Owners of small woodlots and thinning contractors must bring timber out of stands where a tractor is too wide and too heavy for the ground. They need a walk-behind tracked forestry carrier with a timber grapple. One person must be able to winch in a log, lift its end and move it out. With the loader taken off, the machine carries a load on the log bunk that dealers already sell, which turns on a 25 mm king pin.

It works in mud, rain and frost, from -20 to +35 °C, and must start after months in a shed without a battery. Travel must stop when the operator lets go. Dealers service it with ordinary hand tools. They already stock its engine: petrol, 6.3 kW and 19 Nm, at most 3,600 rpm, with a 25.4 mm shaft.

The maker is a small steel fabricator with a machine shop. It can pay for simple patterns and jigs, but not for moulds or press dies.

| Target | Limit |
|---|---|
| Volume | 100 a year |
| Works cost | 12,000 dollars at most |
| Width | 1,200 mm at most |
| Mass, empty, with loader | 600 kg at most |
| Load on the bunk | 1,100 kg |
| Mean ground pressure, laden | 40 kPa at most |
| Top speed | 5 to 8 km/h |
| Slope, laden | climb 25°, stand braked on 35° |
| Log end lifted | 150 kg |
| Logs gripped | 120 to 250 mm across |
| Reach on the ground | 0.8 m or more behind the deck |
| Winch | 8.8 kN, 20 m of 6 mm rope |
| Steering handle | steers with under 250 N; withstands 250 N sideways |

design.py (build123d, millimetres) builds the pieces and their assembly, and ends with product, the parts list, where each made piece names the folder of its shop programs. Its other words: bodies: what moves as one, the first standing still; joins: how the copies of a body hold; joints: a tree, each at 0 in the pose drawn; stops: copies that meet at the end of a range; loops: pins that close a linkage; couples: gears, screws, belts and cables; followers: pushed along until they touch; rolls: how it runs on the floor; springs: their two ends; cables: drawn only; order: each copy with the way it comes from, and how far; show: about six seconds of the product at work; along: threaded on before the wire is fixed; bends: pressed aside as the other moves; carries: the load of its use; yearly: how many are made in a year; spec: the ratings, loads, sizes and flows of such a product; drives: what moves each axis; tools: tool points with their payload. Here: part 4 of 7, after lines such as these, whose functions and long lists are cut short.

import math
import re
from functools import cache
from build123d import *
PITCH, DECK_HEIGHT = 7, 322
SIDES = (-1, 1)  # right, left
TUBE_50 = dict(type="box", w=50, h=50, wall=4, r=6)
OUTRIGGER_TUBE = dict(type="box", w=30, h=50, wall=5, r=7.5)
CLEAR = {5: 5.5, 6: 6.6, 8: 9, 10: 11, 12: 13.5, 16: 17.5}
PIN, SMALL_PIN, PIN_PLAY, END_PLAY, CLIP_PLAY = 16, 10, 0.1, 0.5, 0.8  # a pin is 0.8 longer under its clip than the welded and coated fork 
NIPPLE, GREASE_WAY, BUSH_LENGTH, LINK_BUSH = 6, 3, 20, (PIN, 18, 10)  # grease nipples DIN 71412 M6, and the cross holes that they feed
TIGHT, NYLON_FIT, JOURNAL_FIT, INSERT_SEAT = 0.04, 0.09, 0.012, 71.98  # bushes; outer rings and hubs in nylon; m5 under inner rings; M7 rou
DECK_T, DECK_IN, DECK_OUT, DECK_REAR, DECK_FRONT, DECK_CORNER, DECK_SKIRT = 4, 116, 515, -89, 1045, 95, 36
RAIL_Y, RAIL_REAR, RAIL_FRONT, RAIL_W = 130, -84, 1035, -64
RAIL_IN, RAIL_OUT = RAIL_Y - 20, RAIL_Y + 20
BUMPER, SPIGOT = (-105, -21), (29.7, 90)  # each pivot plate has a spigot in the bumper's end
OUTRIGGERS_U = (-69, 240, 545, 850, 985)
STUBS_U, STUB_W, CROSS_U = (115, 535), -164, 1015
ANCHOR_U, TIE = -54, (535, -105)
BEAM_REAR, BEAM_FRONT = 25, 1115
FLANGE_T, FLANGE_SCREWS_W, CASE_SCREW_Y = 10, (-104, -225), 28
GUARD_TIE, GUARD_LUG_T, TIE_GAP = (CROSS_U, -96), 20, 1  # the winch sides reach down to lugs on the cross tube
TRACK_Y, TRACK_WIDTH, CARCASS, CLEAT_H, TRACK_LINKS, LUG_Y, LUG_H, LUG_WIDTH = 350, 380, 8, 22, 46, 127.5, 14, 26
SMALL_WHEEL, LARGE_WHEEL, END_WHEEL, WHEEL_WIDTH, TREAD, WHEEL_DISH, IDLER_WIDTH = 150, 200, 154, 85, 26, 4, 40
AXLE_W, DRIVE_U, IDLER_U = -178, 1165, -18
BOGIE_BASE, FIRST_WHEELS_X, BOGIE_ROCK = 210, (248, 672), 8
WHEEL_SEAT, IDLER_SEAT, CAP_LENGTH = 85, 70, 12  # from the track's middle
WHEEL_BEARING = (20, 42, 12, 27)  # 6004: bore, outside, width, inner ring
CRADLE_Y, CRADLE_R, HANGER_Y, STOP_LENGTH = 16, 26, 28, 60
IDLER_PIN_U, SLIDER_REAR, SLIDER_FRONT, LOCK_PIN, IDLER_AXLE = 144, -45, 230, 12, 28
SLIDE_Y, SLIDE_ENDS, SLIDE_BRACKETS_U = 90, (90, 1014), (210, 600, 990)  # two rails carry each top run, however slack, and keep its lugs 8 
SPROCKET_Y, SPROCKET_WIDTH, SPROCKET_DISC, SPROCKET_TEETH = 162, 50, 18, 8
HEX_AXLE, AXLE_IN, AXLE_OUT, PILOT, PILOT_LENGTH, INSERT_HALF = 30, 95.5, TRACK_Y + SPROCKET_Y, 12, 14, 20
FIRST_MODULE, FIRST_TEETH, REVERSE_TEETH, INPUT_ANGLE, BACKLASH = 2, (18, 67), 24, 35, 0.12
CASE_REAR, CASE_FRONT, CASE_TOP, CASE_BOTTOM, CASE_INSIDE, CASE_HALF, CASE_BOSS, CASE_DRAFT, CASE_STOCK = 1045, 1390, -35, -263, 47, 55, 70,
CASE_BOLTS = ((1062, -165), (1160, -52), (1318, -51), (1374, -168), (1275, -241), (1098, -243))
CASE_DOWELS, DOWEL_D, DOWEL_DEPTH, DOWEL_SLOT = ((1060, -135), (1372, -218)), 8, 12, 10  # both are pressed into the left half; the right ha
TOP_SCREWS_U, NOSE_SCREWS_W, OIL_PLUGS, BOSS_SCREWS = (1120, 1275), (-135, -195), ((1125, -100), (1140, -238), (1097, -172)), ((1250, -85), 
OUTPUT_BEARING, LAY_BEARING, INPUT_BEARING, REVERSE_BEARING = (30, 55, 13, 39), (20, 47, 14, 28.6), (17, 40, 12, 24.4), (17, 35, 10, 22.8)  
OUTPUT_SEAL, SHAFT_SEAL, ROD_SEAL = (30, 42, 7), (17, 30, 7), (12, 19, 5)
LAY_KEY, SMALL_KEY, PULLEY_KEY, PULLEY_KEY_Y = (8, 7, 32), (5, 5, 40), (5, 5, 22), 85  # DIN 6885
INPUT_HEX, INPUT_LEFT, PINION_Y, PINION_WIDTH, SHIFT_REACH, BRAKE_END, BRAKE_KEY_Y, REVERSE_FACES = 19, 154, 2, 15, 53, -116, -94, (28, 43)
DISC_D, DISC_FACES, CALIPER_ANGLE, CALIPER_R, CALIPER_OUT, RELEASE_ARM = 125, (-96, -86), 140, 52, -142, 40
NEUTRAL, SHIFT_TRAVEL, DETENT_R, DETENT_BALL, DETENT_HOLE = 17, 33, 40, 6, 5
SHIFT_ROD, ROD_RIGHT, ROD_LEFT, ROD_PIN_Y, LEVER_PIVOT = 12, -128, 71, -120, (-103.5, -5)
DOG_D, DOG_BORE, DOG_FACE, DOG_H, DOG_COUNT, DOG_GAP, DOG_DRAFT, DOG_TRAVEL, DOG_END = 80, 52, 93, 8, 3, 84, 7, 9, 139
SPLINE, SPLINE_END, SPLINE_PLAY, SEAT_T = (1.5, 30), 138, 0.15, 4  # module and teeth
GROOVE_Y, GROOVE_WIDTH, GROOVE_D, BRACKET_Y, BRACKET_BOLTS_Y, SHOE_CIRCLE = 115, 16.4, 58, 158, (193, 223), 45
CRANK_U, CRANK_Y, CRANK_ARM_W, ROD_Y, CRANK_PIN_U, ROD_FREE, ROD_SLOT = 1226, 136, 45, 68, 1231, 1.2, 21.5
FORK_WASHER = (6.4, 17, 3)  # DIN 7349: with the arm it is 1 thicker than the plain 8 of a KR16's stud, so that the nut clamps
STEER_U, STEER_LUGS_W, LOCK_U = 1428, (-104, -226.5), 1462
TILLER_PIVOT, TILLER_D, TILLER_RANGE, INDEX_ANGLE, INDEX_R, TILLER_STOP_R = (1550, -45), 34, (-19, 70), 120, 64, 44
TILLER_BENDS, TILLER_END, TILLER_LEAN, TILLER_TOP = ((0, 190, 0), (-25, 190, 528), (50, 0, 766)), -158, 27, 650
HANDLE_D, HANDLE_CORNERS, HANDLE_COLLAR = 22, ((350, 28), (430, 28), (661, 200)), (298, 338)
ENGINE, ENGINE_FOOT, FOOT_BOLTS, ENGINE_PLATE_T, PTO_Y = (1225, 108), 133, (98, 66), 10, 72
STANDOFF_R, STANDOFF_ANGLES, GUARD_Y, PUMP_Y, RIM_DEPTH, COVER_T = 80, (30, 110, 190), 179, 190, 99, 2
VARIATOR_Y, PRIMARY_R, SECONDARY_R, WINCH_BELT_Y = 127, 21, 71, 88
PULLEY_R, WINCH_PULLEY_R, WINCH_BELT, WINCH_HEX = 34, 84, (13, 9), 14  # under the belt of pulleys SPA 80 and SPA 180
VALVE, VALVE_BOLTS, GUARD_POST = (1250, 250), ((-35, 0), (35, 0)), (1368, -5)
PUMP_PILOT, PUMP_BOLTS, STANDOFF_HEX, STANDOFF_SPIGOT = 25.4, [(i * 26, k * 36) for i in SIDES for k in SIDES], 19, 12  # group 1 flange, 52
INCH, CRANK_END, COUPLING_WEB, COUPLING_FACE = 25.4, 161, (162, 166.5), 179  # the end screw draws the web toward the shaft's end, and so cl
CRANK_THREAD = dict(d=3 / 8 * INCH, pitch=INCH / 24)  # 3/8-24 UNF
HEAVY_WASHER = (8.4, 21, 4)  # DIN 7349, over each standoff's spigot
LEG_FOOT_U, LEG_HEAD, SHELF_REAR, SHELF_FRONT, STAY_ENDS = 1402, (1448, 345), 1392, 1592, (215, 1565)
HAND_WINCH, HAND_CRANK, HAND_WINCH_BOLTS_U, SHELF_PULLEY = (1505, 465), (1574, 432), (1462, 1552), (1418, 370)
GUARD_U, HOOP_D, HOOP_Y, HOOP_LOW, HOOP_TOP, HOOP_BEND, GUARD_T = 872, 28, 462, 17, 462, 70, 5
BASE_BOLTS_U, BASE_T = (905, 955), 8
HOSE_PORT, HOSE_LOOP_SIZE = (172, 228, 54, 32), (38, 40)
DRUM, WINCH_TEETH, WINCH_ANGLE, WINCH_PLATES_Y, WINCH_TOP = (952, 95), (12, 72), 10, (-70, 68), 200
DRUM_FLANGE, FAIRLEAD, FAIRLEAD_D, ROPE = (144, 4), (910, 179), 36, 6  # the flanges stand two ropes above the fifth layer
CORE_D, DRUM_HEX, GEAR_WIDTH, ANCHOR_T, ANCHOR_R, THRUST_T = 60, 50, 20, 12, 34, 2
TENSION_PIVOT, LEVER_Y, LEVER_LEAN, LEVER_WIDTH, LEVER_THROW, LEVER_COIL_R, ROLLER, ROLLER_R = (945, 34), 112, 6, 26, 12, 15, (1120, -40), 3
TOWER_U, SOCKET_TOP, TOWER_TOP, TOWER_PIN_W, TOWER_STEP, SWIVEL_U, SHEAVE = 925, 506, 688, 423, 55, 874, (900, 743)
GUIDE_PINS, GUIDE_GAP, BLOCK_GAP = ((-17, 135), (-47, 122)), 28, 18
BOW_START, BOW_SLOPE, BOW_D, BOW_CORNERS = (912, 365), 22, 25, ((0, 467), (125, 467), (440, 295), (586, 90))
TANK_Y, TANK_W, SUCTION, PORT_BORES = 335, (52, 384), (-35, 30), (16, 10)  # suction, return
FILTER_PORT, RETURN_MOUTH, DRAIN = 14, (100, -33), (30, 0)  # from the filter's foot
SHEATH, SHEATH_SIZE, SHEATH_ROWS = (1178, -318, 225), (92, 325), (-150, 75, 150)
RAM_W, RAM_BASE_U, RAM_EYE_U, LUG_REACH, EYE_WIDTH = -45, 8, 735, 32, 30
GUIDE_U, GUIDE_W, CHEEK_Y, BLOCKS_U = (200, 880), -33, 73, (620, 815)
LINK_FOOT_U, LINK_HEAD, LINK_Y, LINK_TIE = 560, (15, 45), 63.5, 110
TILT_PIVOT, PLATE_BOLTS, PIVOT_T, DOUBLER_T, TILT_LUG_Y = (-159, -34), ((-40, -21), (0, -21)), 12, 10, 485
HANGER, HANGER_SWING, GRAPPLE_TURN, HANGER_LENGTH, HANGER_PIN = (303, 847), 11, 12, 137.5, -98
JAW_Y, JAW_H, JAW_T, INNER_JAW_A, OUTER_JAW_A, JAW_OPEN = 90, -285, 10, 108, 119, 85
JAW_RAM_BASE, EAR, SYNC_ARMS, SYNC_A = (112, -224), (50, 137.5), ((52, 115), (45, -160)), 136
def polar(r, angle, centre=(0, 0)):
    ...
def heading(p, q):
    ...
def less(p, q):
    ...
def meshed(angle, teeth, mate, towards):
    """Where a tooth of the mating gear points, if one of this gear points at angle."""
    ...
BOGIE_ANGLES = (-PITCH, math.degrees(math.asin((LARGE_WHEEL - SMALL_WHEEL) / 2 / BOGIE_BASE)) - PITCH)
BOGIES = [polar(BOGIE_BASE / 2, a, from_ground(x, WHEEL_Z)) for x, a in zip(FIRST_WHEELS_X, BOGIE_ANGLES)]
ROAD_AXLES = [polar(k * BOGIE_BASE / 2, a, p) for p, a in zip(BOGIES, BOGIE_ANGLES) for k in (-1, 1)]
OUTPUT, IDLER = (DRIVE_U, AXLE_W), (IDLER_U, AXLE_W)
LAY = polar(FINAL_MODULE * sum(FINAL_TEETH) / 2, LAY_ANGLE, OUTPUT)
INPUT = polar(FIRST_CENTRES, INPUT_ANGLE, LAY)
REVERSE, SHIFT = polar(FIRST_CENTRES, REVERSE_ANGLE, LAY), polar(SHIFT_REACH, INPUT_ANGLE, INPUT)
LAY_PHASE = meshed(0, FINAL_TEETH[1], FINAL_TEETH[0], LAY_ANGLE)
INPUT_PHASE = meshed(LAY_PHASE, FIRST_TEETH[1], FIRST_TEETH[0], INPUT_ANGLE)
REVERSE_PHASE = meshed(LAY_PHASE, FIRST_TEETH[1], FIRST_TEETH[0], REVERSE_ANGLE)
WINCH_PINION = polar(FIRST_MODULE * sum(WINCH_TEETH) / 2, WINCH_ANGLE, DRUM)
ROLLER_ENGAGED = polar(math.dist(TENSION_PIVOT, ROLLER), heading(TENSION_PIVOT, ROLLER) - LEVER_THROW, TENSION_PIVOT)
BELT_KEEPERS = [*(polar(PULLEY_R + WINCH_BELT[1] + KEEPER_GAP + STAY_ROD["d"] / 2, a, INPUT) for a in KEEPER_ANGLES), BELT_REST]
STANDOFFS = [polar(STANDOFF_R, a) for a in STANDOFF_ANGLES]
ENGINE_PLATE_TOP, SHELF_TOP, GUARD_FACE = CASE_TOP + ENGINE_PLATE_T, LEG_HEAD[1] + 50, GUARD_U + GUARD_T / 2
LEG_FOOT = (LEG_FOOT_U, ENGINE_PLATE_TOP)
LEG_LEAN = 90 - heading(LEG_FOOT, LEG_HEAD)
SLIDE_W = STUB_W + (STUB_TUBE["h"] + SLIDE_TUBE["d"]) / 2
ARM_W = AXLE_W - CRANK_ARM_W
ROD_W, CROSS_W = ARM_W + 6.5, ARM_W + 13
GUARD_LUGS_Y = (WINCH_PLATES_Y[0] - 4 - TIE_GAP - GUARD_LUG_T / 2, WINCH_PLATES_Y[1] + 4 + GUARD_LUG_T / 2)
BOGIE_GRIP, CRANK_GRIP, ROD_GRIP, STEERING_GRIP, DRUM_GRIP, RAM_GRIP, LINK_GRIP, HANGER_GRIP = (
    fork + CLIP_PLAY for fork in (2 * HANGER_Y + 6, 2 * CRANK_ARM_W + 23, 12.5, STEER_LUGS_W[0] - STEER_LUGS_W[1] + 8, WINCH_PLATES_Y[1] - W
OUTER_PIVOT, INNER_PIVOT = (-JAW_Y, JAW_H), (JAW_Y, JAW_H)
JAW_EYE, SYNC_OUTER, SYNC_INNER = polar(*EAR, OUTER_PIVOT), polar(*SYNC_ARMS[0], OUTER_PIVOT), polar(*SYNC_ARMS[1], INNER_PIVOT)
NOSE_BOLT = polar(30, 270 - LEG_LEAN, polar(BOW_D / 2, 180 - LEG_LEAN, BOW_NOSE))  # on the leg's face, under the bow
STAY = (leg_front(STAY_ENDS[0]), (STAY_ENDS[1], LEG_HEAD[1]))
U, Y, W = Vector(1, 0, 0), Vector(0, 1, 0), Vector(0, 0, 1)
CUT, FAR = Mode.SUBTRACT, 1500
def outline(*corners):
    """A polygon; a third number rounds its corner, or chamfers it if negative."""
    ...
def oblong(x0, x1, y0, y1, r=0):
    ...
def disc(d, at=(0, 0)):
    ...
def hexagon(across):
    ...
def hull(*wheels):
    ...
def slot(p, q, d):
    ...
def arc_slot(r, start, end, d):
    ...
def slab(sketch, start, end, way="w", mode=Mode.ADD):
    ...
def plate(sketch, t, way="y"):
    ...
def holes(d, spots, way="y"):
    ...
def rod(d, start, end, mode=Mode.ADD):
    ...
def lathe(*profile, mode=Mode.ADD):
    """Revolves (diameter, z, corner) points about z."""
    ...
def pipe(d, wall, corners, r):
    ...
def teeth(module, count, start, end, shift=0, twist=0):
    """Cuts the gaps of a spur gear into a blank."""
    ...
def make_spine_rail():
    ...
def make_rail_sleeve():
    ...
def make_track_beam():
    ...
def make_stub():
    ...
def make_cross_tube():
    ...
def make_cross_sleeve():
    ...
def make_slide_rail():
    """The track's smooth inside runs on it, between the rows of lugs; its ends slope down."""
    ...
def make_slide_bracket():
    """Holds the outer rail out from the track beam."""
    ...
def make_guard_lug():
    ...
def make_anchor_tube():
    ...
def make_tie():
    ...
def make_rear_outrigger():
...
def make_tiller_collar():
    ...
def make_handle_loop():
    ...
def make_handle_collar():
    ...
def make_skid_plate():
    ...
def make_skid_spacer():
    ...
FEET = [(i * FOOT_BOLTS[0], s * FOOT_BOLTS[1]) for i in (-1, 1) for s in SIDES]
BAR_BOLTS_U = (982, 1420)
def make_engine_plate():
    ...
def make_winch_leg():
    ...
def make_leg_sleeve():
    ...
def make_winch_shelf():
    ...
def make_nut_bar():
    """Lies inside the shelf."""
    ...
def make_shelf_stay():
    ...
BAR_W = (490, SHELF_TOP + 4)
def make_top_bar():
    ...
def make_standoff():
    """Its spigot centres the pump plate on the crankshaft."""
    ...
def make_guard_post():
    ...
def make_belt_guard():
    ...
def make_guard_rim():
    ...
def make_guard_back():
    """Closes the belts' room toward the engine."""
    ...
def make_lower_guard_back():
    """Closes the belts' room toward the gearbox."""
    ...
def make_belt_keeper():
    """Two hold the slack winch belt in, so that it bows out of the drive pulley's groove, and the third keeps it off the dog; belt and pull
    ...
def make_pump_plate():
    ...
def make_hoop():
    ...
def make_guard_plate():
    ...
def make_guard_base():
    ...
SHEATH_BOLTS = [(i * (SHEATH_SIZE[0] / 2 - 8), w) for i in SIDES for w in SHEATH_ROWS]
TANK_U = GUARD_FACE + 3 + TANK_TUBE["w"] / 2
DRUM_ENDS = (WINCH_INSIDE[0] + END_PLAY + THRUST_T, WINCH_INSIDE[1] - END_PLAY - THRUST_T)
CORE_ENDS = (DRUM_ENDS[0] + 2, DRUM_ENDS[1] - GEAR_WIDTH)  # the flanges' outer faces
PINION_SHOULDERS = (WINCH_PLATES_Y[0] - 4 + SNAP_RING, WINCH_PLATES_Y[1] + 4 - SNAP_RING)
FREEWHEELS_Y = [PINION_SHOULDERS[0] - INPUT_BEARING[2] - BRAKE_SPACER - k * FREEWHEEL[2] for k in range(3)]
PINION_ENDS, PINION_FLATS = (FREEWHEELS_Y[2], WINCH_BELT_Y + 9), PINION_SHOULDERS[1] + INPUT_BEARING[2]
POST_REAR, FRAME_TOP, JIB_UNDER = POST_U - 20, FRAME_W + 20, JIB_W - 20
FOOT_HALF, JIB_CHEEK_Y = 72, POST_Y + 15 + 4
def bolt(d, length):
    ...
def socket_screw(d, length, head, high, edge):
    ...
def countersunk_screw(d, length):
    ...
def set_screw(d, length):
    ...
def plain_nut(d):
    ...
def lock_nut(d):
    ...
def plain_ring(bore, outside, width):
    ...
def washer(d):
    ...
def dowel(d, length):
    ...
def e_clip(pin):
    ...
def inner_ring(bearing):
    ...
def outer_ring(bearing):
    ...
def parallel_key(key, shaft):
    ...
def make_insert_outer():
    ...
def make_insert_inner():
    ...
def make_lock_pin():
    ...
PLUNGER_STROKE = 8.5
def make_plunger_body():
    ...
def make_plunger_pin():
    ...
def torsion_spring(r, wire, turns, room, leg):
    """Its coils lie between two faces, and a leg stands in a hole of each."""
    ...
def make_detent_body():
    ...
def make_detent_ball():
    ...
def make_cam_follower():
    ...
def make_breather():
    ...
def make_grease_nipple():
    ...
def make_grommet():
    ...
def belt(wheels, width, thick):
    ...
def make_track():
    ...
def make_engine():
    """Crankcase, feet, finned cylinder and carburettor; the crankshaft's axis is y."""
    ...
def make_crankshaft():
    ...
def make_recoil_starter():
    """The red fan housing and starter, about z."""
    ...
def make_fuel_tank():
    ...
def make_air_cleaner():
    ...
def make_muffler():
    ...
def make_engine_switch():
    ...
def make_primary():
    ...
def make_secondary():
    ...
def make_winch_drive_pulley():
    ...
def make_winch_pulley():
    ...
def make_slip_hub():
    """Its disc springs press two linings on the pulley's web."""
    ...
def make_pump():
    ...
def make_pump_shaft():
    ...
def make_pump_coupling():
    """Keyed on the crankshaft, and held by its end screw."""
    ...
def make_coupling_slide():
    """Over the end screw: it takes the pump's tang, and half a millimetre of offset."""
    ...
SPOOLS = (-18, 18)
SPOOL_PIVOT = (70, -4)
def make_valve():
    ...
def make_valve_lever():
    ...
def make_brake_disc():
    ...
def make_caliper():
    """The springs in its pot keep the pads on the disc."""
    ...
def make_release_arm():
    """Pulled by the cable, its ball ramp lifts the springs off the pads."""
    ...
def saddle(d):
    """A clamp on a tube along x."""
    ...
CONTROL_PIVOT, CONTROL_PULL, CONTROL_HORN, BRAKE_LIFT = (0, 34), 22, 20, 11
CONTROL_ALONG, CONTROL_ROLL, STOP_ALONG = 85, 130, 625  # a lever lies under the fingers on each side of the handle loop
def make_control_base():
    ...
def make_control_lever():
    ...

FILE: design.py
def make_stop_button():
    with BuildPart() as part:
        saddle(TILLER_D)
        lathe((0, 27), (14, 27), (14, 36), (30, 36), (30, 45, 5), (0, 45))
    return part.part

def make_hand_winch():
    crank, base = less(HAND_CRANK, HAND_WINCH), SHELF_TOP - HAND_WINCH[1]
    with BuildPart() as part:
        slab(oblong(-56, 100, -46, 46, 3), base, base + 4)
        for s in SIDES:
            slab(outline((-36, base), (90, base), (90, -12, 12), (22, -8, 10), (8, 14, 8), (-30, 8, 12)), s * 44 - 2, s * 44 + 2, "y")
        slab(hull((58, -14, 6), (76, 8, 9)), 42, 46, "y")  # the pawl's lever, and its eye
        slab(disc(10, (76, 8)), 42, 46, "y", CUT)
        slab([disc(CLEAR[8], (u - HAND_WINCH[0], 0)) for u in HAND_WINCH_BOLTS_U], base, base + 4, "w", CUT)
        holes(12.1, [(0, 0), crank])
    return part.part


def make_hand_drum():
    with BuildPart() as part:
        lathe((0, -56), (12, -56), (12, -41.7), (30, -41.7), (30, -38), (96, -38), (96, -35), (56, -35), (56, 30), (114, 30), (114, 37), (30, 37), (30, 41.7), (12, 41.7), (12, 56), (0, 56))
        for s in SIDES:
            slab(hexagon(19), *sorted((s * 46.3, s * 54)))
        teeth(2, 55, 30, 37)
        slab([disc(14, polar(39, a)) for a in range(0, 300, 60)], 29, 38, "w", CUT)
        slab(slot(polar(38, 280), polar(38, 320), 18), 37, 38.5)  # the wire's clamp, and its nut
        slab(hexagon(10).translate(polar(36, 300)), 38.5, 41.5)
    return part.part


def make_hand_crank():
    with BuildPart() as part:
        lathe((0, -56), (12, -56), (12, 29), (37, 29), (37, 38), (12, 38), (12, 46.3), (20, 46.3), (20, 61), (0, 61))
        for start in (-54, 61):
            slab(hexagon(19), start, start + 7.7)
        slab(slot((0, 0), (188, 0), 26), 55, 61)
        rod(28, (188, 0, 61), (188, 0, 150))
    return part.part


def make_shelf_pulley():
    with BuildPart() as part:
        lathe((16.1, 2), (60, 2, 1), (60, 5), (48, 9, 3), (60, 13), (60, 16, 1), (16.1, 16))
    return part.part


def make_pulley_bush():
    with BuildPart() as part:
        lathe((10.5, 0), (24, 0), (24, 1.8), (16, 1.8), (16, 16.2), (24, 16.2), (24, 18), (10.5, 18))
    return part.part


def make_filler_cap():
    """The return filter: its bowl hangs in the tank, and the oil is filled in under its lid."""
    lugs = [polar(40, a) for a in (60, 180, 300)]
    with BuildPart() as part:
        lathe((30, -110), (43.8, -110), (43.8, 0), (66, 0), (66, 28), (80, 28), (80, 36, 3), (0, 38), (0, 26), (30, 26))
        slab([disc(18, p) for p in lugs], 28, 36)
        slab([hexagon(10).translate(p) for p in lugs], 36, 41)  # the lid's screws
        lathe((0, 36), (14, 36), (14, 42), (28, 42), (28, 50, 3), (0, 50))  # breather
        rod(26, (20, 0, FILTER_PORT), (56, 0, FILTER_PORT))
        rod(PORT_BORES[1], (0, 0, FILTER_PORT), (56, 0, FILTER_PORT), CUT)
    return part.part


def make_return_nipple():
    u, w = RETURN_MOUTH
    with BuildPart() as part:
        pipe(PORT_BORES[1] + 6, 3, [(56, 0, FILTER_PORT), (u, 0, FILTER_PORT), (u, 0, w)], 20)
        slab(Face(hexagon(22).outer_wire(), [disc(PORT_BORES[1] + 2).outer_wire()]).translate((0, FILTER_PORT)), 56, 70, "u")
        slab(Face(hexagon(22).outer_wire(), [disc(PORT_BORES[1] + 2).outer_wire()]).translate((u, 0)), w, w + 14)
    return part.part


def make_drain_plug():
    with BuildPart() as part:
        lathe((0, -3), (19.8, -3), (19.8, 0), (28, 0), (28, 10), (0, 10))
        slab(hexagon(19), 10, 18)
    return part.part


def tank_nipple(bore):
    with BuildPart() as part:
        lathe((bore, -5), (bore + 5.8, -5), (bore + 5.8, 0), (bore + 14, 0), (bore + 14, 10), (bore + 8, 10), (bore + 8, 28), (bore, 28))
    return part.part


def make_winch_rope():
    """20 m, as it lies on the drum, with its end in the anchor flange."""
    turns, start = 14, CORE_ENDS[0] + ANCHOR_T + 1.5
    with BuildPart() as part:
        lathe((CORE_D, start), *((d, start + ROPE * (k + f)) for k in range(turns) for d, f in ((114, 0), (118, 0.3), (118, 0.7))), (114, start + ROPE * turns), (CORE_D, start + ROPE * turns))
        rod(ROPE, (-ANCHOR_R, 0, CORE_ENDS[0]), (-ANCHOR_R, 0, start + 1))
    return part.part


def make_hook():
    with BuildPart() as part:
        plate([disc(30), hull((0, 0, 9), (30, -12, 9)), arc_slot(19, -130, 130, 15).translate((48, 0))], 14)
        plate(disc(28), 26)  # the rope's thimble
        holes(15, [(0, 0)])
    return part.part


def make_shackle():
    with BuildPart() as part:
        pipe(7, 0, [(0, -8, -7), (0, -16, -56), (0, 16, -56), (0, 8, -7)], 13)
        for s in SIDES:
            slab(disc(20), *sorted((s * 4, s * 12)), "y")
        holes(CLEAR[8], [(0, 0)])
    return part.part


RING_R, RING_WIRE = 27, 6


def make_lifting_ring():
    with BuildPart() as part:
        Torus(RING_R, RING_WIRE / 2)
    return part.part


def make_tube_plug():
    with BuildPart() as part:
        lathe((0, -3), (HANDLE_D - 1, -3, 1.5), (HANDLE_D - 1, 0), (HANDLE_D - 4 + TIGHT, 0), (HANDLE_D - 4 + TIGHT, 8, -1), (0, 8))
    return part.part


# ---------------------------------------------------------------- places
CHASSIS = Pos(0, 0, DECK_HEIGHT) * Rot(0, -PITCH, 0)
HUNG = CHASSIS * Pos(HANGER[0], 0, HANGER[1]) * Rot(0, -HANGER_SWING, 0)
GRAPPLE = HUNG * Rot(0, 0, GRAPPLE_TURN)


def slant(angle):
    return Vector(*polar(1, angle)).X * U + Vector(*polar(1, angle)).Y * W


def at(u, y, w, z=W, x=None, frame=CHASSIS):
    """A piece's origin at (u, y, w), its z and x along the given ways."""
    return frame * Plane((u, y, w), x_dir=x or (W if abs(z.X) > 0.5 else U), z_dir=z).location


def on(spot, y, way=0, angle=0):
    """At a (u, w) spot: upright, or with z along way * y; x points at angle."""
    return at(spot[0], y, spot[1], Y * way if way else slant(angle + 90), slant(angle))


def run(start, x, y, frame=CHASSIS):
    """A sawn length from start along x, its section's width toward y."""
    return at(*start, x.cross(y).normalized(), x.normalized(), frame)


def across(u, half, w):
    return run((u, -half, w), Y, U)


def held(a, spot, z=W, x=None):
    return at(a, *spot, z, x, GRAPPLE)


def clipped(pin, grip, opening=0):
    """Where the clip sits on a pin."""
    return pin * Pos(0, 0, grip) * Rot(0, 0, opening)


def on_head(pin):
    """Where the grease nipple sits on a pin."""
    return pin * Pos(0, 0, -4) * Rot(180, 0, 0)


def copies(piece, places):
    return [place * piece for place in places]


def side_up(u, y, w, s):
    """A left-hand piece, turned over for the right side."""
    return at(u, y, w, W * s, U)


BOGIE_PLACES = [(s, k) for s in SIDES for k in (0, 1)]
# side, spot, outward, seat, span and kind of each wheel
HUBS = [(s, spot, s * f, s * (TRACK_Y + f * seat), span, kind)
        for kind, spots, seat, span in (("Road wheel", ROAD_AXLES[:3], WHEEL_SEAT, WHEEL_WIDTH - WHEEL_DISH), ("Front road wheel", ROAD_AXLES[3:], WHEEL_SEAT, WHEEL_WIDTH - WHEEL_DISH), ("Idler", [IDLER], IDLER_SEAT, IDLER_WIDTH))
        for s in SIDES for spot in spots for f in (1, -1)]
TILLER_KNEE = (TILLER_PIVOT[0] + TILLER_BENDS[-1][0], TILLER_PIVOT[1] + TILLER_BENDS[-1][2])
HANDLE, HANDLE_FORK, HANDLE_SPREAD = on(TILLER_KNEE, 0, 0, 90 + TILLER_LEAN), HANDLE_CORNERS[1], heading(*HANDLE_CORNERS[1:])
CONTROLS = [*(HANDLE * Pos(HANDLE_FORK[0], s * HANDLE_FORK[1]) * Rot(0, 0, s * HANDLE_SPREAD) * Pos(CONTROL_ALONG, 0) * Rot(s * CONTROL_ROLL, 0, 0) for s in SIDES), HANDLE * Pos(STOP_ALONG, 0)]  # throttle, drive, stop
INDEX, TILLER_STOP = polar(INDEX_R, INDEX_ANGLE, TILLER_PIVOT), polar(TILLER_STOP_R, INDEX_ANGLE, TILLER_PIVOT)
LEVER_U = SHIFT[0] + SHIFT_ROD / 2 + END_PLAY + 3
GUIDE_SPOTS = [(SHEAVE[0] + u, SHEAVE[1] + w) for u, w in GUIDE_PINS]
RAM_AIM = Vector(0, *less(JAW_EYE, JAW_RAM_BASE)).normalized()
LINK_FOOT = (LINK_FOOT_U, RAM_W)
MOUNT_RAM, JAW_RAM = at(RAM_BASE_U, 0, RAM_W, W, U, Pos()), run((0, *JAW_RAM_BASE), RAM_AIM, U, Pos())
STOP_RISE = (CRADLE_R + STOP_LENGTH / 2 * math.sin(math.radians(BOGIE_ROCK))) / math.cos(math.radians(BOGIE_ROCK)) + 4
DETENT = (LEVER_PIVOT[0], LEVER_PIVOT[1] + DETENT_R)
BALL_U = LEVER_U + 3 + math.sqrt(DETENT_BALL**2 - DETENT_HOLE**2) / 2
GUIDE_SPAN = math.dist(*GUIDE_PINS) / 2
HOOK_EYE = polar(22, heading(*GUIDE_PINS[::-1]) + math.degrees(math.acos(GUIDE_SPAN / 22)), GUIDE_SPOTS[1])  # wound in against both spacers
WINCH_PHASE = meshed(0, WINCH_TEETH[1], WINCH_TEETH[0], WINCH_ANGLE)
RELEASE, WINCH_RELEASE = (polar(CALIPER_R, CALIPER_ANGLE, p) for p in (REVERSE, WINCH_PINION))
FILTER = (TANK_U + 10, TANK_Y, TANK_W[1] + 3)


def tip_place(pivot, heel, tip, inward):
    along = Vector(0, *less(tip, heel)).normalized()
    normal = U.cross(along)
    return at(*(Vector(0, pivot[0] + tip[0], pivot[1] + tip[1]) + normal * (4 * inward) - along * 2), normal, U, GRAPPLE)


if __name__ == "__main__":
    hubs = [on(spot, seat, way) for _, spot, way, seat, _, _ in HUBS]
    hub_ends = [hub * Pos(0, 0, h[4]) for hub, h in zip(hubs, HUBS)]
    wheel_bearings = [hub * Pos(0, 0, z) for hub, h in zip(hubs, HUBS) for z in (0, h[4] - WHEEL_BEARING[2])]
    hub_washers = [end * Pos(0, 0, (CAP_LENGTH + CAP_PLAY) * (k < 16)) for k, end in enumerate(hub_ends)]
    bogie_pins = [on(BOGIES[k], s * (TRACK_Y + HANGER_Y + 3), -s, 90) for s, k in BOGIE_PLACES]
    axles = [on(OUTPUT, 0, s) for s in SIDES]
    output, lay, inlet, cluster = on(OUTPUT, 0, 1), on(LAY, 0, 1, LAY_PHASE), on(INPUT, 0, 1, INPUT_PHASE), on(REVERSE, 0, 1, REVERSE_PHASE)
    shaft_ends = [on(REVERSE, BRAKE_END, -1), on(INPUT, INPUT_LEFT, 1), *(on(WINCH_PINION, y, s) for s, y in zip(SIDES, PINION_ENDS))]
    pinion_bearings = [on(WINCH_PINION, y, s) for s, y in zip(SIDES, PINION_SHOULDERS)]
    crank, pulley_pinion = on(ENGINE, 0, 1), on(WINCH_PINION, 0, 1, WINCH_PHASE)
    crank_pins = [at(CRANK_U, s * CRANK_Y, AXLE_W + CRANK_ARM_W + 11.5, -W) for s in SIDES]
    rod_pins = [at(u, s * ROD_Y, top, -W) for u, top in ((CRANK_PIN_U, ROD_W + 3.5), (STEER_U, CROSS_W + 3)) for s in SIDES]
    drive_wheels = [on(OUTPUT, s * (TRACK_Y + f * SPROCKET_Y), -s * f) for s in SIDES for f in (1, -1)]
    rollers = [at(DRIVE_U, s * GROOVE_Y, AXLE_W + k * (CRANK_ARM_W - 3), W * -k) for s in SIDES for k in (1, -1)]
    steering_pin = at(STEER_U, 0, STEER_LUGS_W[0] + 4, -W)
    plungers = [at(LOCK_U, 0, STEER_LUGS_W[0] + 4), on(INDEX, 36, -1)]
    ram_pins = [on((u, RAM_W), -EYE_WIDTH / 2 - END_PLAY - 10, 1) for u in (RAM_BASE_U, RAM_EYE_U)]
    link_pins = [on(p, s * (LINK_Y - 13.5), s, a) for p, a in ((LINK_FOOT, 90), (LINK_HEAD, -90)) for s in SIDES]
    jib_pin, hanger_pin = on(HANGER, -JIB_CHEEK_Y - 4, 1), at(0, -TUBE_50["w"] / 2, HANGER_PIN, Y, U, HUNG)
    drum_pins = [on(p, WINCH_PLATES_Y[0] - 4, 1) for p in (DRUM, FAIRLEAD)]
    drum, drum_bearings = on(DRUM, 0, 1), [on(DRUM, y, -s) for s, y in zip(SIDES, DRUM_ENDS)]
    freewheels = [on(WINCH_PINION, y, -1) for y in FREEWHEELS_Y[:2]]
    jaw_pins = [held(OUTER_JAW_A + JAW_T / 2, OUTER_PIVOT, -U), held(INNER_JAW_A + JAW_T / 2, INNER_PIVOT, -U), *(held(EYE_WIDTH / 2 + END_PLAY + 10, p, -U, Y) for p in (JAW_EYE, JAW_RAM_BASE))]
    tension_stud = on(TENSION_PIVOT, WINCH_PLATES_Y[1] + 4, 1)
    bow, nose = on(BOW_START, 0, 0, -BOW_SLOPE), slant(-LEG_LEAN)
    leg_face = at(NOSE_BOLT[0], 0, NOSE_BOLT[1], nose, slant(90 - LEG_LEAN))
    sheath = [(SHEATH[0] + u, SHEATH[2] + w) for u, w in SHEATH_BOLTS]
    engine, valve = on(ENGINE, 0), on(VALVE, PUMP_Y)

    assembly = Compound(children=[
        *copies(make_spine_rail(), [at(RAIL_REAR, s * RAIL_Y, RAIL_W) for s in SIDES]),  # Spine rail
        *copies(make_rail_sleeve(), [run((u, s * RAIL_Y, RAIL_W - 60), W, Y) for s in SIDES for u in BASE_BOLTS_U]),  # Rail sleeve
        *copies(make_track_beam(), [at(BEAM_REAR, s * TRACK_Y, AXLE_W) for s in SIDES]),  # Track beam
        *copies(make_stub(), [run((u, s * RAIL_IN, STUB_W), Y * s, U) for s in SIDES for u in STUBS_U]),  # Stub
        run((CROSS_U, TRACK_Y - 25, STUB_W), -Y, U) * make_cross_tube(),  # Cross tube-1
        *copies(make_cross_sleeve(), [at(CROSS_U - 20, s * y, AXLE_W) for s in SIDES for y in BRACKET_BOLTS_Y]),  # Cross sleeve
        *copies(make_slide_rail(), [run((SLIDE_ENDS[0], s * (TRACK_Y + f * SLIDE_Y), SLIDE_W), U, W) for s in SIDES for f in (-1, 1)]),  # Slide rail
        *copies(make_slide_bracket(), [at(u, s * TRACK_Y, AXLE_W, W, U * s) for s in SIDES for u in SLIDE_BRACKETS_U]),  # Slide bracket
        *copies(make_guard_lug(), [on(GUARD_TIE, y) for y in GUARD_LUGS_Y]),  # Guard lug
        across(ANCHOR_U, RAIL_IN, RAM_W) * make_anchor_tube(),  # Anchor tube-1
        across(TIE[0], RAIL_IN, TIE[1]) * make_tie(),  # Tie-1
        *copies(make_rear_outrigger(), [run((OUTRIGGERS_U[0], s * RAIL_OUT, -DECK_T - OUTRIGGER_TUBE["h"] / 2), Y * s, U) for s in SIDES]),  # Rear outrigger
        *copies(make_outrigger(), [run((u, s * RAIL_OUT, -DECK_T - 15), Y * s, U) for s in SIDES for u in OUTRIGGERS_U[1:-1]]),  # Outrigger
        *copies(make_front_outrigger(), [run((OUTRIGGERS_U[-1], s * RAIL_OUT, -DECK_T - 15), Y * s, U) for s in SIDES]),  # Front outrigger
        across(BUMPER[0], DECK_OUT - 2 * DECK_T, BUMPER[1]) * make_bumper(),  # Bumper-1
        *copies(make_guide(), [at(GUIDE_U[0], s * RAIL_IN, GUIDE_W, Y * -s, U) for s in SIDES]),  # Guide
        at(RAIL_FRONT + FLANGE_T / 2, 0, STUB_W) * make_gearbox_flange(),  # Gearbox flange-1
        *copies(make_ram_lug(), [on((u, RAM_W), s * (EYE_WIDTH / 2 + END_PLAY + 5), 0, a) for u, a in ((RAM_BASE_U, 0), (RAM_EYE_U, 180)) for s in SIDES]),  # Ram lug
        *copies(make_bearing_holder(), [on(OUTPUT, s * TRACK_Y, -s) for s in SIDES]),  # Bearing holder
        *copies(make_rear_hanger(), [on(BOGIES[0], s * (TRACK_Y + f * HANGER_Y)) for s in SIDES for f in (1, -1)]),  # Rear hanger
        *copies(make_front_hanger(), [on(BOGIES[1], s * (TRACK_Y + f * HANGER_Y)) for s in SIDES for f in (1, -1)]),  # Front hanger
        *copies(make_bogie_stop(), [on(BOGIES[k], s * TRACK_Y, 0, BOGIE_ANGLES[k]) * Pos(0, 0, STOP_RISE) for s, k in BOGIE_PLACES]),  # Bogie stop
        at(0, 0, 0) * make_right_deck(),  # Right deck-1
        at(0, 0, 0) * make_left_deck(),  # Left deck-1
        *copies(make_deck_rim(), [side_up(0, 0, -(DECK_SKIRT + DECK_T) / 2, s) for s in SIDES]),  # Deck rim
        *copies(make_skirt_doubler(), [at(0, s * (DECK_OUT - DECK_T - DOUBLER_T / 2), 0) for s in SIDES]),  # Skirt doubler
        *copies(make_hose_loop(), [at(698, 255, 0), *(at(POST_REAR, 0, w, -U) for w in (330, 620))]),  # Hose loop
        *copies(make_pivot_plate(), [on(TILT_PIVOT, s * (DECK_OUT + PIVOT_T / 2)) for s in SIDES]),  # Pivot plate
        *copies(make_pivot_spigot(), [on(BUMPER, s * DECK_OUT, -s) for s in SIDES]),  # Pivot spigot
        *copies(washer(10), [on(p, s * (DECK_OUT + PIVOT_T), s) for s in SIDES for p in PLATE_BOLTS]),  # Plate washer
        *copies(bolt(10, 40), [on(p, s * (DECK_OUT + PIVOT_T + 2), s) for s in SIDES for p in PLATE_BOLTS]),  # Plate bolt
        *copies(lock_nut(10), [on(p, s * (DECK_OUT - DECK_T - DOUBLER_T), -s) for s in SIDES for p in PLATE_BOLTS]),  # Plate nut

        *copies(make_cradle_plate(), [on(BOGIES[k], s * TRACK_Y + f * CRADLE_Y, 0, BOGIE_ANGLES[k]) for s, k in BOGIE_PLACES for f in SIDES]),  # Cradle plate
        *copies(make_cradle_sleeve(), [on(BOGIES[k], s * TRACK_Y, 1) for s, k in BOGIE_PLACES]),  # Cradle sleeve
        *copies(make_cradle_bush(), [on(BOGIES[k], s * TRACK_Y + f * (25 - END_PLAY - BUSH_LENGTH / 2), 1) for s, k in BOGIE_PLACES for f in SIDES]),  # Cradle bush
        *copies(make_road_axle(), [on(p, s * TRACK_Y, 1) for s in SIDES for p in ROAD_AXLES]),  # Road axle
        *copies(make_bogie_pin(), bogie_pins),  # Bogie pin
        *copies(e_clip(PIN), [clipped(p, BOGIE_GRIP) for p in bogie_pins]),  # Bogie clip
        *copies(make_grease_nipple(), [on_head(p) for p in bogie_pins]),  # Bogie nipple
        *copies(make_idler_slider(), [at(SLIDER_REAR, s * TRACK_Y, AXLE_W) for s in SIDES]),  # Idler slider
        *copies(make_idler_axle(), [on(IDLER, s * TRACK_Y, 1) for s in SIDES]),  # Idler axle
        *copies(make_lock_pin(), [*(on((IDLER_PIN_U, AXLE_W), s * (TRACK_Y + 25), s) for s in SIDES), on((TOWER_U, TOWER_PIN_W), -30, -1)]),  # Lock pin
        *copies(make_road_wheel(), hubs[:12]),  # Road wheel
        *copies(make_front_road_wheel(), hubs[12:16]),  # Front road wheel
        *copies(make_idler(), hubs[16:]),  # Idler
        *copies(inner_ring(WHEEL_BEARING), wheel_bearings),  # Wheel bearing inner
        *copies(outer_ring(WHEEL_BEARING), wheel_bearings),  # Wheel bearing outer
        *copies(make_wheel_spacer(), [hub * Pos(0, 0, WHEEL_BEARING[2]) * Rot(0, -90, 0) for hub in hubs[:16]]),  # Wheel spacer
        *copies(make_idler_spacer(), [hub * Pos(0, 0, WHEEL_BEARING[2]) * Rot(0, -90, 0) for hub in hubs[16:]]),  # Idler spacer
        *copies(make_hub_cap(), hub_ends[:16]),  # Hub cap
        *copies(washer(12), hub_washers),  # Hub washer
        *copies(bolt(12, 20), [p * Pos(0, 0, 2.5) for p in hub_washers]),  # Hub bolt
        *copies(make_track(), [at(0, s * TRACK_Y, 0) for s in SIDES]),  # Track

        on(OUTPUT, 0, -1) * make_right_case(),  # Right case-1
        on(OUTPUT, 0, 1, 180) * make_left_case(),  # Left case-1
        *copies(dowel(DOWEL_D, 20), [on(p, -10, 1) for p in CASE_DOWELS]),  # Case dowel
        *copies(socket_screw(8, 70, 13, 8, -0.7), [on(p, 2 - CASE_HALF, -1) for p in CASE_BOLTS]),  # Case screw
        *copies(set_screw(12, 10), [on(p, s * CASE_BOSS, s) for s, spots in zip(SIDES, (OIL_PLUGS[1:], OIL_PLUGS)) for p in spots]),  # Oil plug
        on(OIL_PLUGS[0], -CASE_BOSS, -1) * make_breather(),  # Breather-1
        *copies(bolt(10, 25), [at(RAIL_FRONT, s * CASE_SCREW_Y, FLANGE_SCREWS_W[0], -U) for s in SIDES]),  # Flange bolt
        *copies(bolt(10, 30), [at(RAIL_FRONT - 6, s * CASE_SCREW_Y, FLANGE_SCREWS_W[1], -U, Y) for s in SIDES]),  # Lower flange bolt
        *copies(inner_ring(OUTPUT_BEARING), [on(OUTPUT, s * CASE_INSIDE, s) for s in SIDES]),  # Output bearing inner
        *copies(outer_ring(OUTPUT_BEARING), [on(OUTPUT, s * CASE_INSIDE, s) for s in SIDES]),  # Output bearing outer
        *copies(inner_ring(LAY_BEARING), [on(LAY, s * CASE_INSIDE, s) for s in SIDES]),  # Lay bearing inner
        *copies(outer_ring(LAY_BEARING), [on(LAY, s * CASE_INSIDE, s) for s in SIDES]),  # Lay bearing outer
        *copies(inner_ring(INPUT_BEARING), [on(INPUT, s * CASE_INSIDE, s) for s in SIDES]),  # Input bearing inner
        *copies(outer_ring(INPUT_BEARING), [on(INPUT, s * CASE_INSIDE, s) for s in SIDES]),  # Input bearing outer
        *copies(inner_ring(REVERSE_BEARING), [on(REVERSE, s * CASE_INSIDE, s) for s in SIDES]),  # Reverse bearing inner
        *copies(outer_ring(REVERSE_BEARING), [on(REVERSE, s * CASE_INSIDE, s) for s in SIDES]),  # Reverse bearing outer
        *copies(plain_ring(*OUTPUT_SEAL), [on(OUTPUT, s * (CASE_INSIDE + OUTPUT_BEARING[2]), s) for s in SIDES]),  # Output seal
        *copies(plain_ring(*SHAFT_SEAL), [on(p, s * (CASE_INSIDE + CASE_SHAFTS[p][2]), s) for s, p in zip(SIDES, (REVERSE, INPUT))]),  # Shaft seal
        *copies(plain_ring(*ROD_SEAL), [on(SHIFT, s * CASE_BOSS, -s) for s in SIDES]),  # Rod seal
        output * make_output_shaft(),  # Output shaft-1
        output * make_final_wheel(),  # Final wheel-1
        *copies(make_pilot_bush(), axles),  # Pilot bush
        lay * make_lay_shaft(),  # Lay shaft-1
        lay * make_lay_wheel(),  # Lay wheel-1
        lay * Pos(0, 0, 10) * parallel_key(LAY_KEY, 24),  # Lay key-1
        lay * Pos(0, 0, (CASE_INSIDE + 26) / 2) * make_lay_spacer(),  # Lay spacer-1
        inlet * make_input_shaft(),  # Input shaft-1
        inlet * Pos(0, 0, PINION_Y) * make_sliding_pinion(),  # Sliding pinion-1
        *copies(parallel_key(SMALL_KEY, 17), [cluster * Pos(0, 0, BRAKE_KEY_Y), inlet * Pos(0, 0, VARIATOR_Y)]),  # Shaft key
        cluster * make_reverse_cluster(),  # Reverse cluster-1
        on(SHIFT, 0, 1) * make_shift_rod(),  # Shift rod-1
        on(SHIFT, PINION_Y, 1, INPUT_ANGLE) * make_shift_fork(),  # Shift fork-1
        on(SHIFT, PINION_Y, 1, INPUT_ANGLE) * Pos(0, 11, 0) * Rot(90, 0, 0) * plain_ring(2.4, 4, 22),  # Fork pin-1
        at(SHIFT[0] - SHIFT_ROD / 2, ROD_PIN_Y, SHIFT[1], U) * plain_ring(3.6, 6, 28),  # Rod dowel-1
        at(LEVER_U, *LEVER_PIVOT, U, Vector(0, *polar(1, LEVER_ANGLE))) * make_gear_lever(),  # Gear lever-1
        at(LEVER_U + 7.5, *LEVER_PIVOT) * make_lever_lug(),  # Lever lug-1
        at(LEVER_U + 3, *LEVER_PIVOT, U) * plain_ring(8.4, 16, 0.5),  # Lever spring washer-1
        at(LEVER_U - 3, *LEVER_PIVOT, -U) * bolt(8, 25),  # Lever bolt-1
        at(LEVER_U + 11.5, *LEVER_PIVOT, U) * lock_nut(8),  # Lever nut-1
        at(LEVER_U + 3.5, *DETENT, U) * make_detent_body(),  # Detent body-1
        at(BALL_U, *DETENT, U) * make_detent_ball(),  # Detent ball-1
        cluster * make_brake_disc(),  # Brake disc-1
        on(REVERSE, 0) * make_caliper(),  # Caliper-1
        on(RELEASE, CALIPER_OUT) * make_release_arm(),  # Release arm-1
        *copies(bolt(8, 20), [on(p, -CASE_BOSS - 8, -1) for p in BOSS_SCREWS]),  # Caliper bolt
        *copies(plain_ring(6.6, 22, 2), shaft_ends),  # Shaft washer
        *copies(bolt(6, 12), [p * Pos(0, 0, 2) for p in shaft_ends]),  # Shaft bolt

        *copies(make_fixed_dog(), axles),  # Fixed dog

        *copies(make_sliding_dog(), [p * Rot(0, 0, 180 / DOG_COUNT - s * DOG_LASH) for s, p in zip(SIDES, axles)]),  # Sliding dog
        *copies(make_spline_sleeve(), axles),  # Spline sleeve
        *copies(make_spring_seat(), [p * Pos(0, 0, SPRING_SEAT + SEAT_T / 2) for p in axles]),  # Spring seat
        *copies(make_clutch_spring(), [p * Pos(0, 0, DOG_END) for p in axles]),  # Clutch spring
        *copies(make_brake_shoe(), axles),  # Brake shoe
        *copies(make_shoe_lining(), axles),  # Shoe lining
        *copies(make_brake_bracket(), [side_up(DRIVE_U, 0, AXLE_W, s) for s in SIDES]),  # Brake bracket
        *copies(bolt(6, 25), [on(polar(SHOE_CIRCLE, a, OUTPUT), s * (BRACKET_Y + 8), s) for s in SIDES for a in SHOE_BOLTS]),  # Shoe bolt
        *copies(make_bracket_rib(), [side_up(DRIVE_U, 0, AXLE_W + k * (CRANK_ARM_W + 7.5), s) for s in SIDES for k in (1, -1)]),  # Bracket rib
        *copies(washer(10), [at(RAIL_FRONT + 8, s * y, AXLE_W, U) for s in SIDES for y in BRACKET_BOLTS_Y]),  # Bracket washer
        *copies(bolt(10, 65), [at(RAIL_FRONT + 10, s * y, AXLE_W, U) for s in SIDES for y in BRACKET_BOLTS_Y]),  # Bracket bolt
        *copies(lock_nut(10), [at(CROSS_U - 20, s * y, AXLE_W, -U) for s in SIDES for y in BRACKET_BOLTS_Y]),  # Bracket nut
        *copies(make_drive_axle(), axles),  # Drive axle
        *copies(make_insert_outer(), [on(OUTPUT, s * TRACK_Y, -s) for s in SIDES]),  # Axle bearing outer
        *copies(make_insert_inner(), [p * Pos(0, 0, TRACK_Y) for p in axles]),  # Axle bearing inner
        *copies(set_screw(6, 10), [p * Pos(0, HEX_AXLE / 2 + 10, TRACK_Y + INSERT_HALF - 4.5) * Rot(-90, 0, 0) for p in axles]),  # Collar screw
        *copies(make_drive_wheel(), drive_wheels),  # Drive wheel
        *copies(make_drive_hub(), drive_wheels),  # Drive hub
        *copies(make_axle_spacer(), [run((DRIVE_U, s * (TRACK_Y + f * INSERT_HALF), AXLE_W), Y * (s * f), U) for s in SIDES for f in (1, -1)]),  # Axle spacer
        *copies(plain_ring(13, 50, 4), [p * Pos(0, 0, AXLE_OUT) for p in axles]),  # Axle washer
        *copies(bolt(12, 25), [p * Pos(0, 0, AXLE_OUT + 4) for p in axles]),  # Axle bolt
        *copies(make_crank_lug(), [side_up(CRANK_U, s * CRANK_Y, AXLE_W + k * (CRANK_ARM_W + 7.5), s) for s in SIDES for k in (1, -1)]),  # Crank lug
        *copies(make_upper_crank_arm(), [side_up(CRANK_U, s * CRANK_Y, AXLE_W + CRANK_ARM_W, s) for s in SIDES]),  # Upper crank arm
        *copies(make_lower_crank_arm(), [side_up(CRANK_U, s * CRANK_Y, ARM_W, s) for s in SIDES]),  # Lower crank arm
        *copies(make_crank_hub(), [at(CRANK_U, s * CRANK_Y, AXLE_W) for s in SIDES]),  # Crank hub
        *copies(make_cam_follower(), rollers),  # Fork roller
        *copies(plain_ring(*FORK_WASHER), [p * Pos(0, 0, -6) * Rot(180, 0, 0) for p in rollers]),  # Fork washer
        *copies(plain_nut(6), [p * Pos(0, 0, -6 - FORK_WASHER[2]) * Rot(180, 0, 0) for p in rollers]),  # Fork nut
        *copies(make_crank_pin(), crank_pins),  # Crank pin
        *copies(e_clip(SMALL_PIN), [clipped(p, CRANK_GRIP, 180) for p in crank_pins]),  # Crank clip
        *copies(make_push_rod(), [at(STEER_U, s * ROD_Y, ROD_W) for s in SIDES]),  # Push rod
        *copies(make_rod_pin(), rod_pins),  # Rod pin
        *copies(e_clip(SMALL_PIN), [clipped(p, ROD_GRIP, 180) for p in rod_pins]),  # Rod clip

        at(CASE_FRONT + 4, 0, NOSE_W) * make_nose_plate(),  # Nose plate-1
        at(STEER_U, 0, STEER_LUGS_W[0]) * make_upper_steering_lug(),  # Upper steering lug-1
        at(STEER_U, 0, STEER_LUGS_W[1]) * make_lower_steering_lug(),  # Lower steering lug-1
        *copies(bolt(10, 25), [at(CASE_FRONT + 8, s * CASE_SCREW_Y, w, U) for s in SIDES for w in NOSE_SCREWS_W]),  # Nose bolt
        steering_pin * make_steering_pin(),  # Steering pin-1
        clipped(steering_pin, STEERING_GRIP, 180) * e_clip(PIN),  # Steering clip-1
        on_head(steering_pin) * make_grease_nipple(),  # Steering nipple-1
        at(STEER_U, 0, NOSE_W) * make_yoke_post(),  # Yoke post-1
        at(STEER_U, 0, CROSS_W) * make_cross_arm(),  # Cross arm-1
        at(STEER_U, 0, NOSE_W + YOKE_HALF - 3) * make_lock_plate(),  # Lock plate-1
        *copies(make_yoke_cheek(), [on(TILLER_PIVOT, s * 18) for s in SIDES]),  # Yoke cheek
        on(TILLER_PIVOT, 0, -1) * make_tiller_sleeve(),  # Tiller sleeve-1
        on(TILLER_PIVOT, 40) * make_index_lug(),  # Index lug-1
        run((TILLER_STOP[0], 36, TILLER_STOP[1]), Y, U) * make_tiller_stop(),  # Tiller stop-1
        *copies(make_plunger_body(), plungers),  # Plunger body
        *copies(make_plunger_pin(), [p * Pos(0, 0, PLUNGER_STROKE * drawn) for p, drawn in zip(plungers, (1, 0))]),  # Plunger pin
        on(TILLER_PIVOT, 0) * make_tiller(),  # Tiller-1
        on(TILLER_PIVOT, SLEEVE_HALF + END_PLAY + 4) * make_index_plate(),  # Index plate-1
        on(TILLER_PIVOT, -SLEEVE_HALF, -1) * torsion_spring(COIL_R, 7, 8, -SLEEVE_HALF - COIL_END, 12),  # Balance spring-1
        on(TILLER_PIVOT, COIL_END, -1) * make_tiller_collar(),  # Tiller collar-1
        at(TILLER_PIVOT[0], COLLAR_BOLT_Y, TILLER_PIVOT[1] + 24) * bolt(8, 60),  # Collar bolt-1
        at(TILLER_PIVOT[0], COLLAR_BOLT_Y, TILLER_PIVOT[1] - 24, -W) * lock_nut(8),  # Collar nut-1
        HANDLE * make_handle_loop(),  # Handle loop-1
        HANDLE * Pos(sum(HANDLE_COLLAR) / 2, 0, 0) * Rot(0, 90, 0) * make_handle_collar(),  # Handle collar-1
        HANDLE * Pos(TILLER_TOP - 1, 0, 0) * make_tiller_cap(),  # Tiller cap-1
        *copies(make_tube_plug(), [HANDLE * Pos(HANDLE_CORNERS[0][0], s * HANDLE_CORNERS[0][1], 0) * Rot(0, 90, 0) for s in SIDES]),  # Handle plug
        *copies(make_control_base(), CONTROLS[:2]),  # Control base
        *copies(make_control_lever(), [p * Pos(CONTROL_PIVOT[0], 0, CONTROL_PIVOT[1]) for p in CONTROLS[:2]]),  # Control lever
        CONTROLS[2] * make_stop_button(),  # Stop button-1
        on(OUTPUT, 0) * make_skid_plate(),  # Skid plate-1
        *copies(make_skid_spacer(), [at(u, y, (STEER_LUGS_W[1] - 1 + SKID_W) / 2) for u, y in SKID_SCREWS]),  # Skid spacer
        *copies(bolt(8, 50), [at(u, y, SKID_W - 3, -W) for u, y in SKID_SCREWS]),  # Skid bolt

        at(ENGINE[0], 0, CASE_TOP + ENGINE_PLATE_T / 2) * make_engine_plate(),  # Engine plate-1
        *copies(countersunk_screw(10, 25), [at(u, s * CASE_SCREW_Y, ENGINE_PLATE_TOP - 0.1) for u in TOP_SCREWS_U for s in SIDES]),  # Engine plate screw
        run((LEG_FOOT[0], 0, LEG_FOOT[1]), slant(90 - LEG_LEAN), nose) * make_winch_leg(),  # Winch leg-1
        leg_face * Rot(0, 90, 0) * make_leg_sleeve(),  # Leg sleeve-1
        at(SHELF_REAR, 0, SHELF_TOP - 25) * make_winch_shelf(),  # Winch shelf-1
        at(SHELF_REAR, 0, SHELF_TOP - 9) * make_nut_bar(),  # Nut bar-1
        on(SHELF_PULLEY, 25, 1) * make_shelf_pulley(),  # Shelf pulley-1
        on(SHELF_PULLEY, 25, 1) * make_pulley_bush(),  # Shelf pulley bush-1
        on(SHELF_PULLEY, 43, 1) * bolt(10, 80),  # Shelf pulley bolt-1
        on(SHELF_PULLEY, -25, -1) * lock_nut(10),  # Shelf pulley nut-1
        run((STAY[0][0], 0, STAY[0][1]), slant(heading(*STAY)), slant(heading(*STAY) + 90)) * make_shelf_stay(),  # Shelf stay-1
        at(TOWER_U, 0, BAR_W[0]) * make_top_bar(),  # Top bar-1
        at(BAR_BOLTS_U[0], 0, BAR_W[0] + 4) * bolt(8, 16),  # Bar bolt-1
        at(BAR_BOLTS_U[1], 0, BAR_W[1] + 4) * bolt(8, 25),  # Shelf bolt-1
        on(HAND_WINCH, 0) * make_hand_winch(),  # Hand winch-1
        on(HAND_WINCH, 0, 1) * make_hand_drum(),  # Hand winch drum-1
        on(HAND_CRANK, 0, 1, -90 - PITCH) * make_hand_crank(),  # Hand winch crank-1
        *copies(bolt(8, 20), [at(u, 0, SHELF_TOP + 4) for u in HAND_WINCH_BOLTS_U]),  # Hand winch bolt
        engine * make_engine(),  # Engine-1
        crank * make_crankshaft(),  # Crankshaft-1
        on(ENGINE, 0, -1) * make_recoil_starter(),  # Recoil starter-1
        engine * make_fuel_tank(),  # Fuel tank-1
        engine * make_air_cleaner(),  # Air cleaner-1
        engine * make_muffler(),  # Muffler-1
        engine * make_engine_switch(),  # Engine switch-1
        *copies(bolt(10, 25), [at(ENGINE[0] + u, y, ENGINE_PLATE_TOP + 15) for u, y in FEET]),  # Engine bolt
        crank * make_primary(),  # Primary pulley-1
        inlet * make_secondary(),  # Secondary pulley-1
        at(0, VARIATOR_Y, 0) * belt([(*ENGINE, PRIMARY_R), (*INPUT, SECONDARY_R)], 19, 10),  # Variator belt-1
        inlet * make_winch_drive_pulley(),  # Winch drive pulley-1
        inlet * Pos(0, 0, PULLEY_KEY_Y) * parallel_key(PULLEY_KEY, 17),  # Pulley key-1
        inlet * Pos(-INPUT_BEARING[0] / 2 - 16, 0, WINCH_BELT_Y) * Rot(0, -90, 0) * set_screw(8, 16),  # Pulley screw-1
        pulley_pinion * make_winch_pulley(),  # Winch pulley-1
        pulley_pinion * make_slip_hub(),  # Slip hub-1
        at(0, WINCH_BELT_Y, 0) * belt([(*WINCH_PINION, WINCH_PULLEY_R), (*ROLLER_ENGAGED, ROLLER_R), (*INPUT, PULLEY_R)], *WINCH_BELT),  # Winch belt-1
        on(ENGINE, PTO_Y + COVER_T / 2) * make_guard_back(),  # Guard back-1
        on(INPUT, CASE_BOSS + COVER_T / 2) * make_lower_guard_back(),  # Lower guard back-1
        *copies(make_belt_keeper(), [run((u, CASE_BOSS, w), Y, U) for u, w in BELT_KEEPERS]),  # Belt keeper
        *copies(bolt(8, 12), [on(p, CASE_BOSS + COVER_T, 1) for p in BOSS_SCREWS]),  # Back bolt
        *copies(make_standoff(), [engine * Pos(u, PTO_Y + COVER_T, w) * Rot(-90, 0, 0) for u, w in STANDOFFS]),  # Standoff
        on(GUARD_POST, PTO_Y + COVER_T, 1) * make_guard_post(),  # Guard post-1
        *copies(bolt(8, 16), [on(GUARD_POST, PTO_Y, -1), on(GUARD_POST, GUARD_Y + 3, 1)]),  # Post bolt
        on(ENGINE, GUARD_Y + 1.5) * make_belt_guard(),  # Belt guard-1
        on(ENGINE, GUARD_Y) * make_guard_rim(),  # Guard rim-1
        on(ENGINE, PUMP_Y - 4) * make_pump_plate(),  # Pump plate-1
        *copies(plain_ring(*HEAVY_WASHER), [engine * Pos(u, PUMP_Y, w) * Rot(-90, 0, 0) for u, w in STANDOFFS]),  # Standoff washer
        *copies(bolt(8, 25), [engine * Pos(u, PUMP_Y + HEAVY_WASHER[2], w) * Rot(-90, 0, 0) for u, w in STANDOFFS]),  # Standoff bolt
        engine * make_pump(),  # Pump-1
        crank * make_pump_shaft(),  # Pump shaft-1
        crank * make_pump_coupling(),  # Pump coupling-1
        crank * Pos(0, 0, COUPLING_WEB[1]) * socket_screw(CRANK_THREAD["d"], INCH, 16.7, 5, 4),  # Crank screw-1
        crank * make_coupling_slide(),  # Coupling slide-1
        *copies(socket_screw(6, 20, 10, 6, -0.5), [engine * Pos(u, PUMP_Y + 12, w) * Rot(-90, 0, 0) for u, w in PUMP_BOLTS]),  # Pump screw
        valve * make_valve(),  # Valve-1
        valve * Pos(SPOOLS[0], *SPOOL_PIVOT) * make_valve_lever(),  # Mount lever-1
        valve * Pos(SPOOLS[1], *SPOOL_PIVOT) * make_valve_lever(),  # Grapple lever-1
        *copies(bolt(8, 20), [valve * Pos(u, -8, w) * Rot(90, 0, 0) for u, w in VALVE_BOLTS]),  # Valve bolt

        at(GUARD_U, 0, 0) * make_hoop(),  # Hoop-1
        at(GUARD_U, 0, 0) * make_guard_plate(),  # Guard plate-1
        at(GUARD_U, 0, HOSE_PORT[2]) * make_grommet(),  # Grommet-1
        at(DRUM[0], 0, BASE_T / 2) * make_guard_base(),  # Guard base-1
        *copies(bolt(10, 150), [at(u, s * RAIL_Y, BASE_T) for s in SIDES for u in BASE_BOLTS_U]),  # Guard bolt
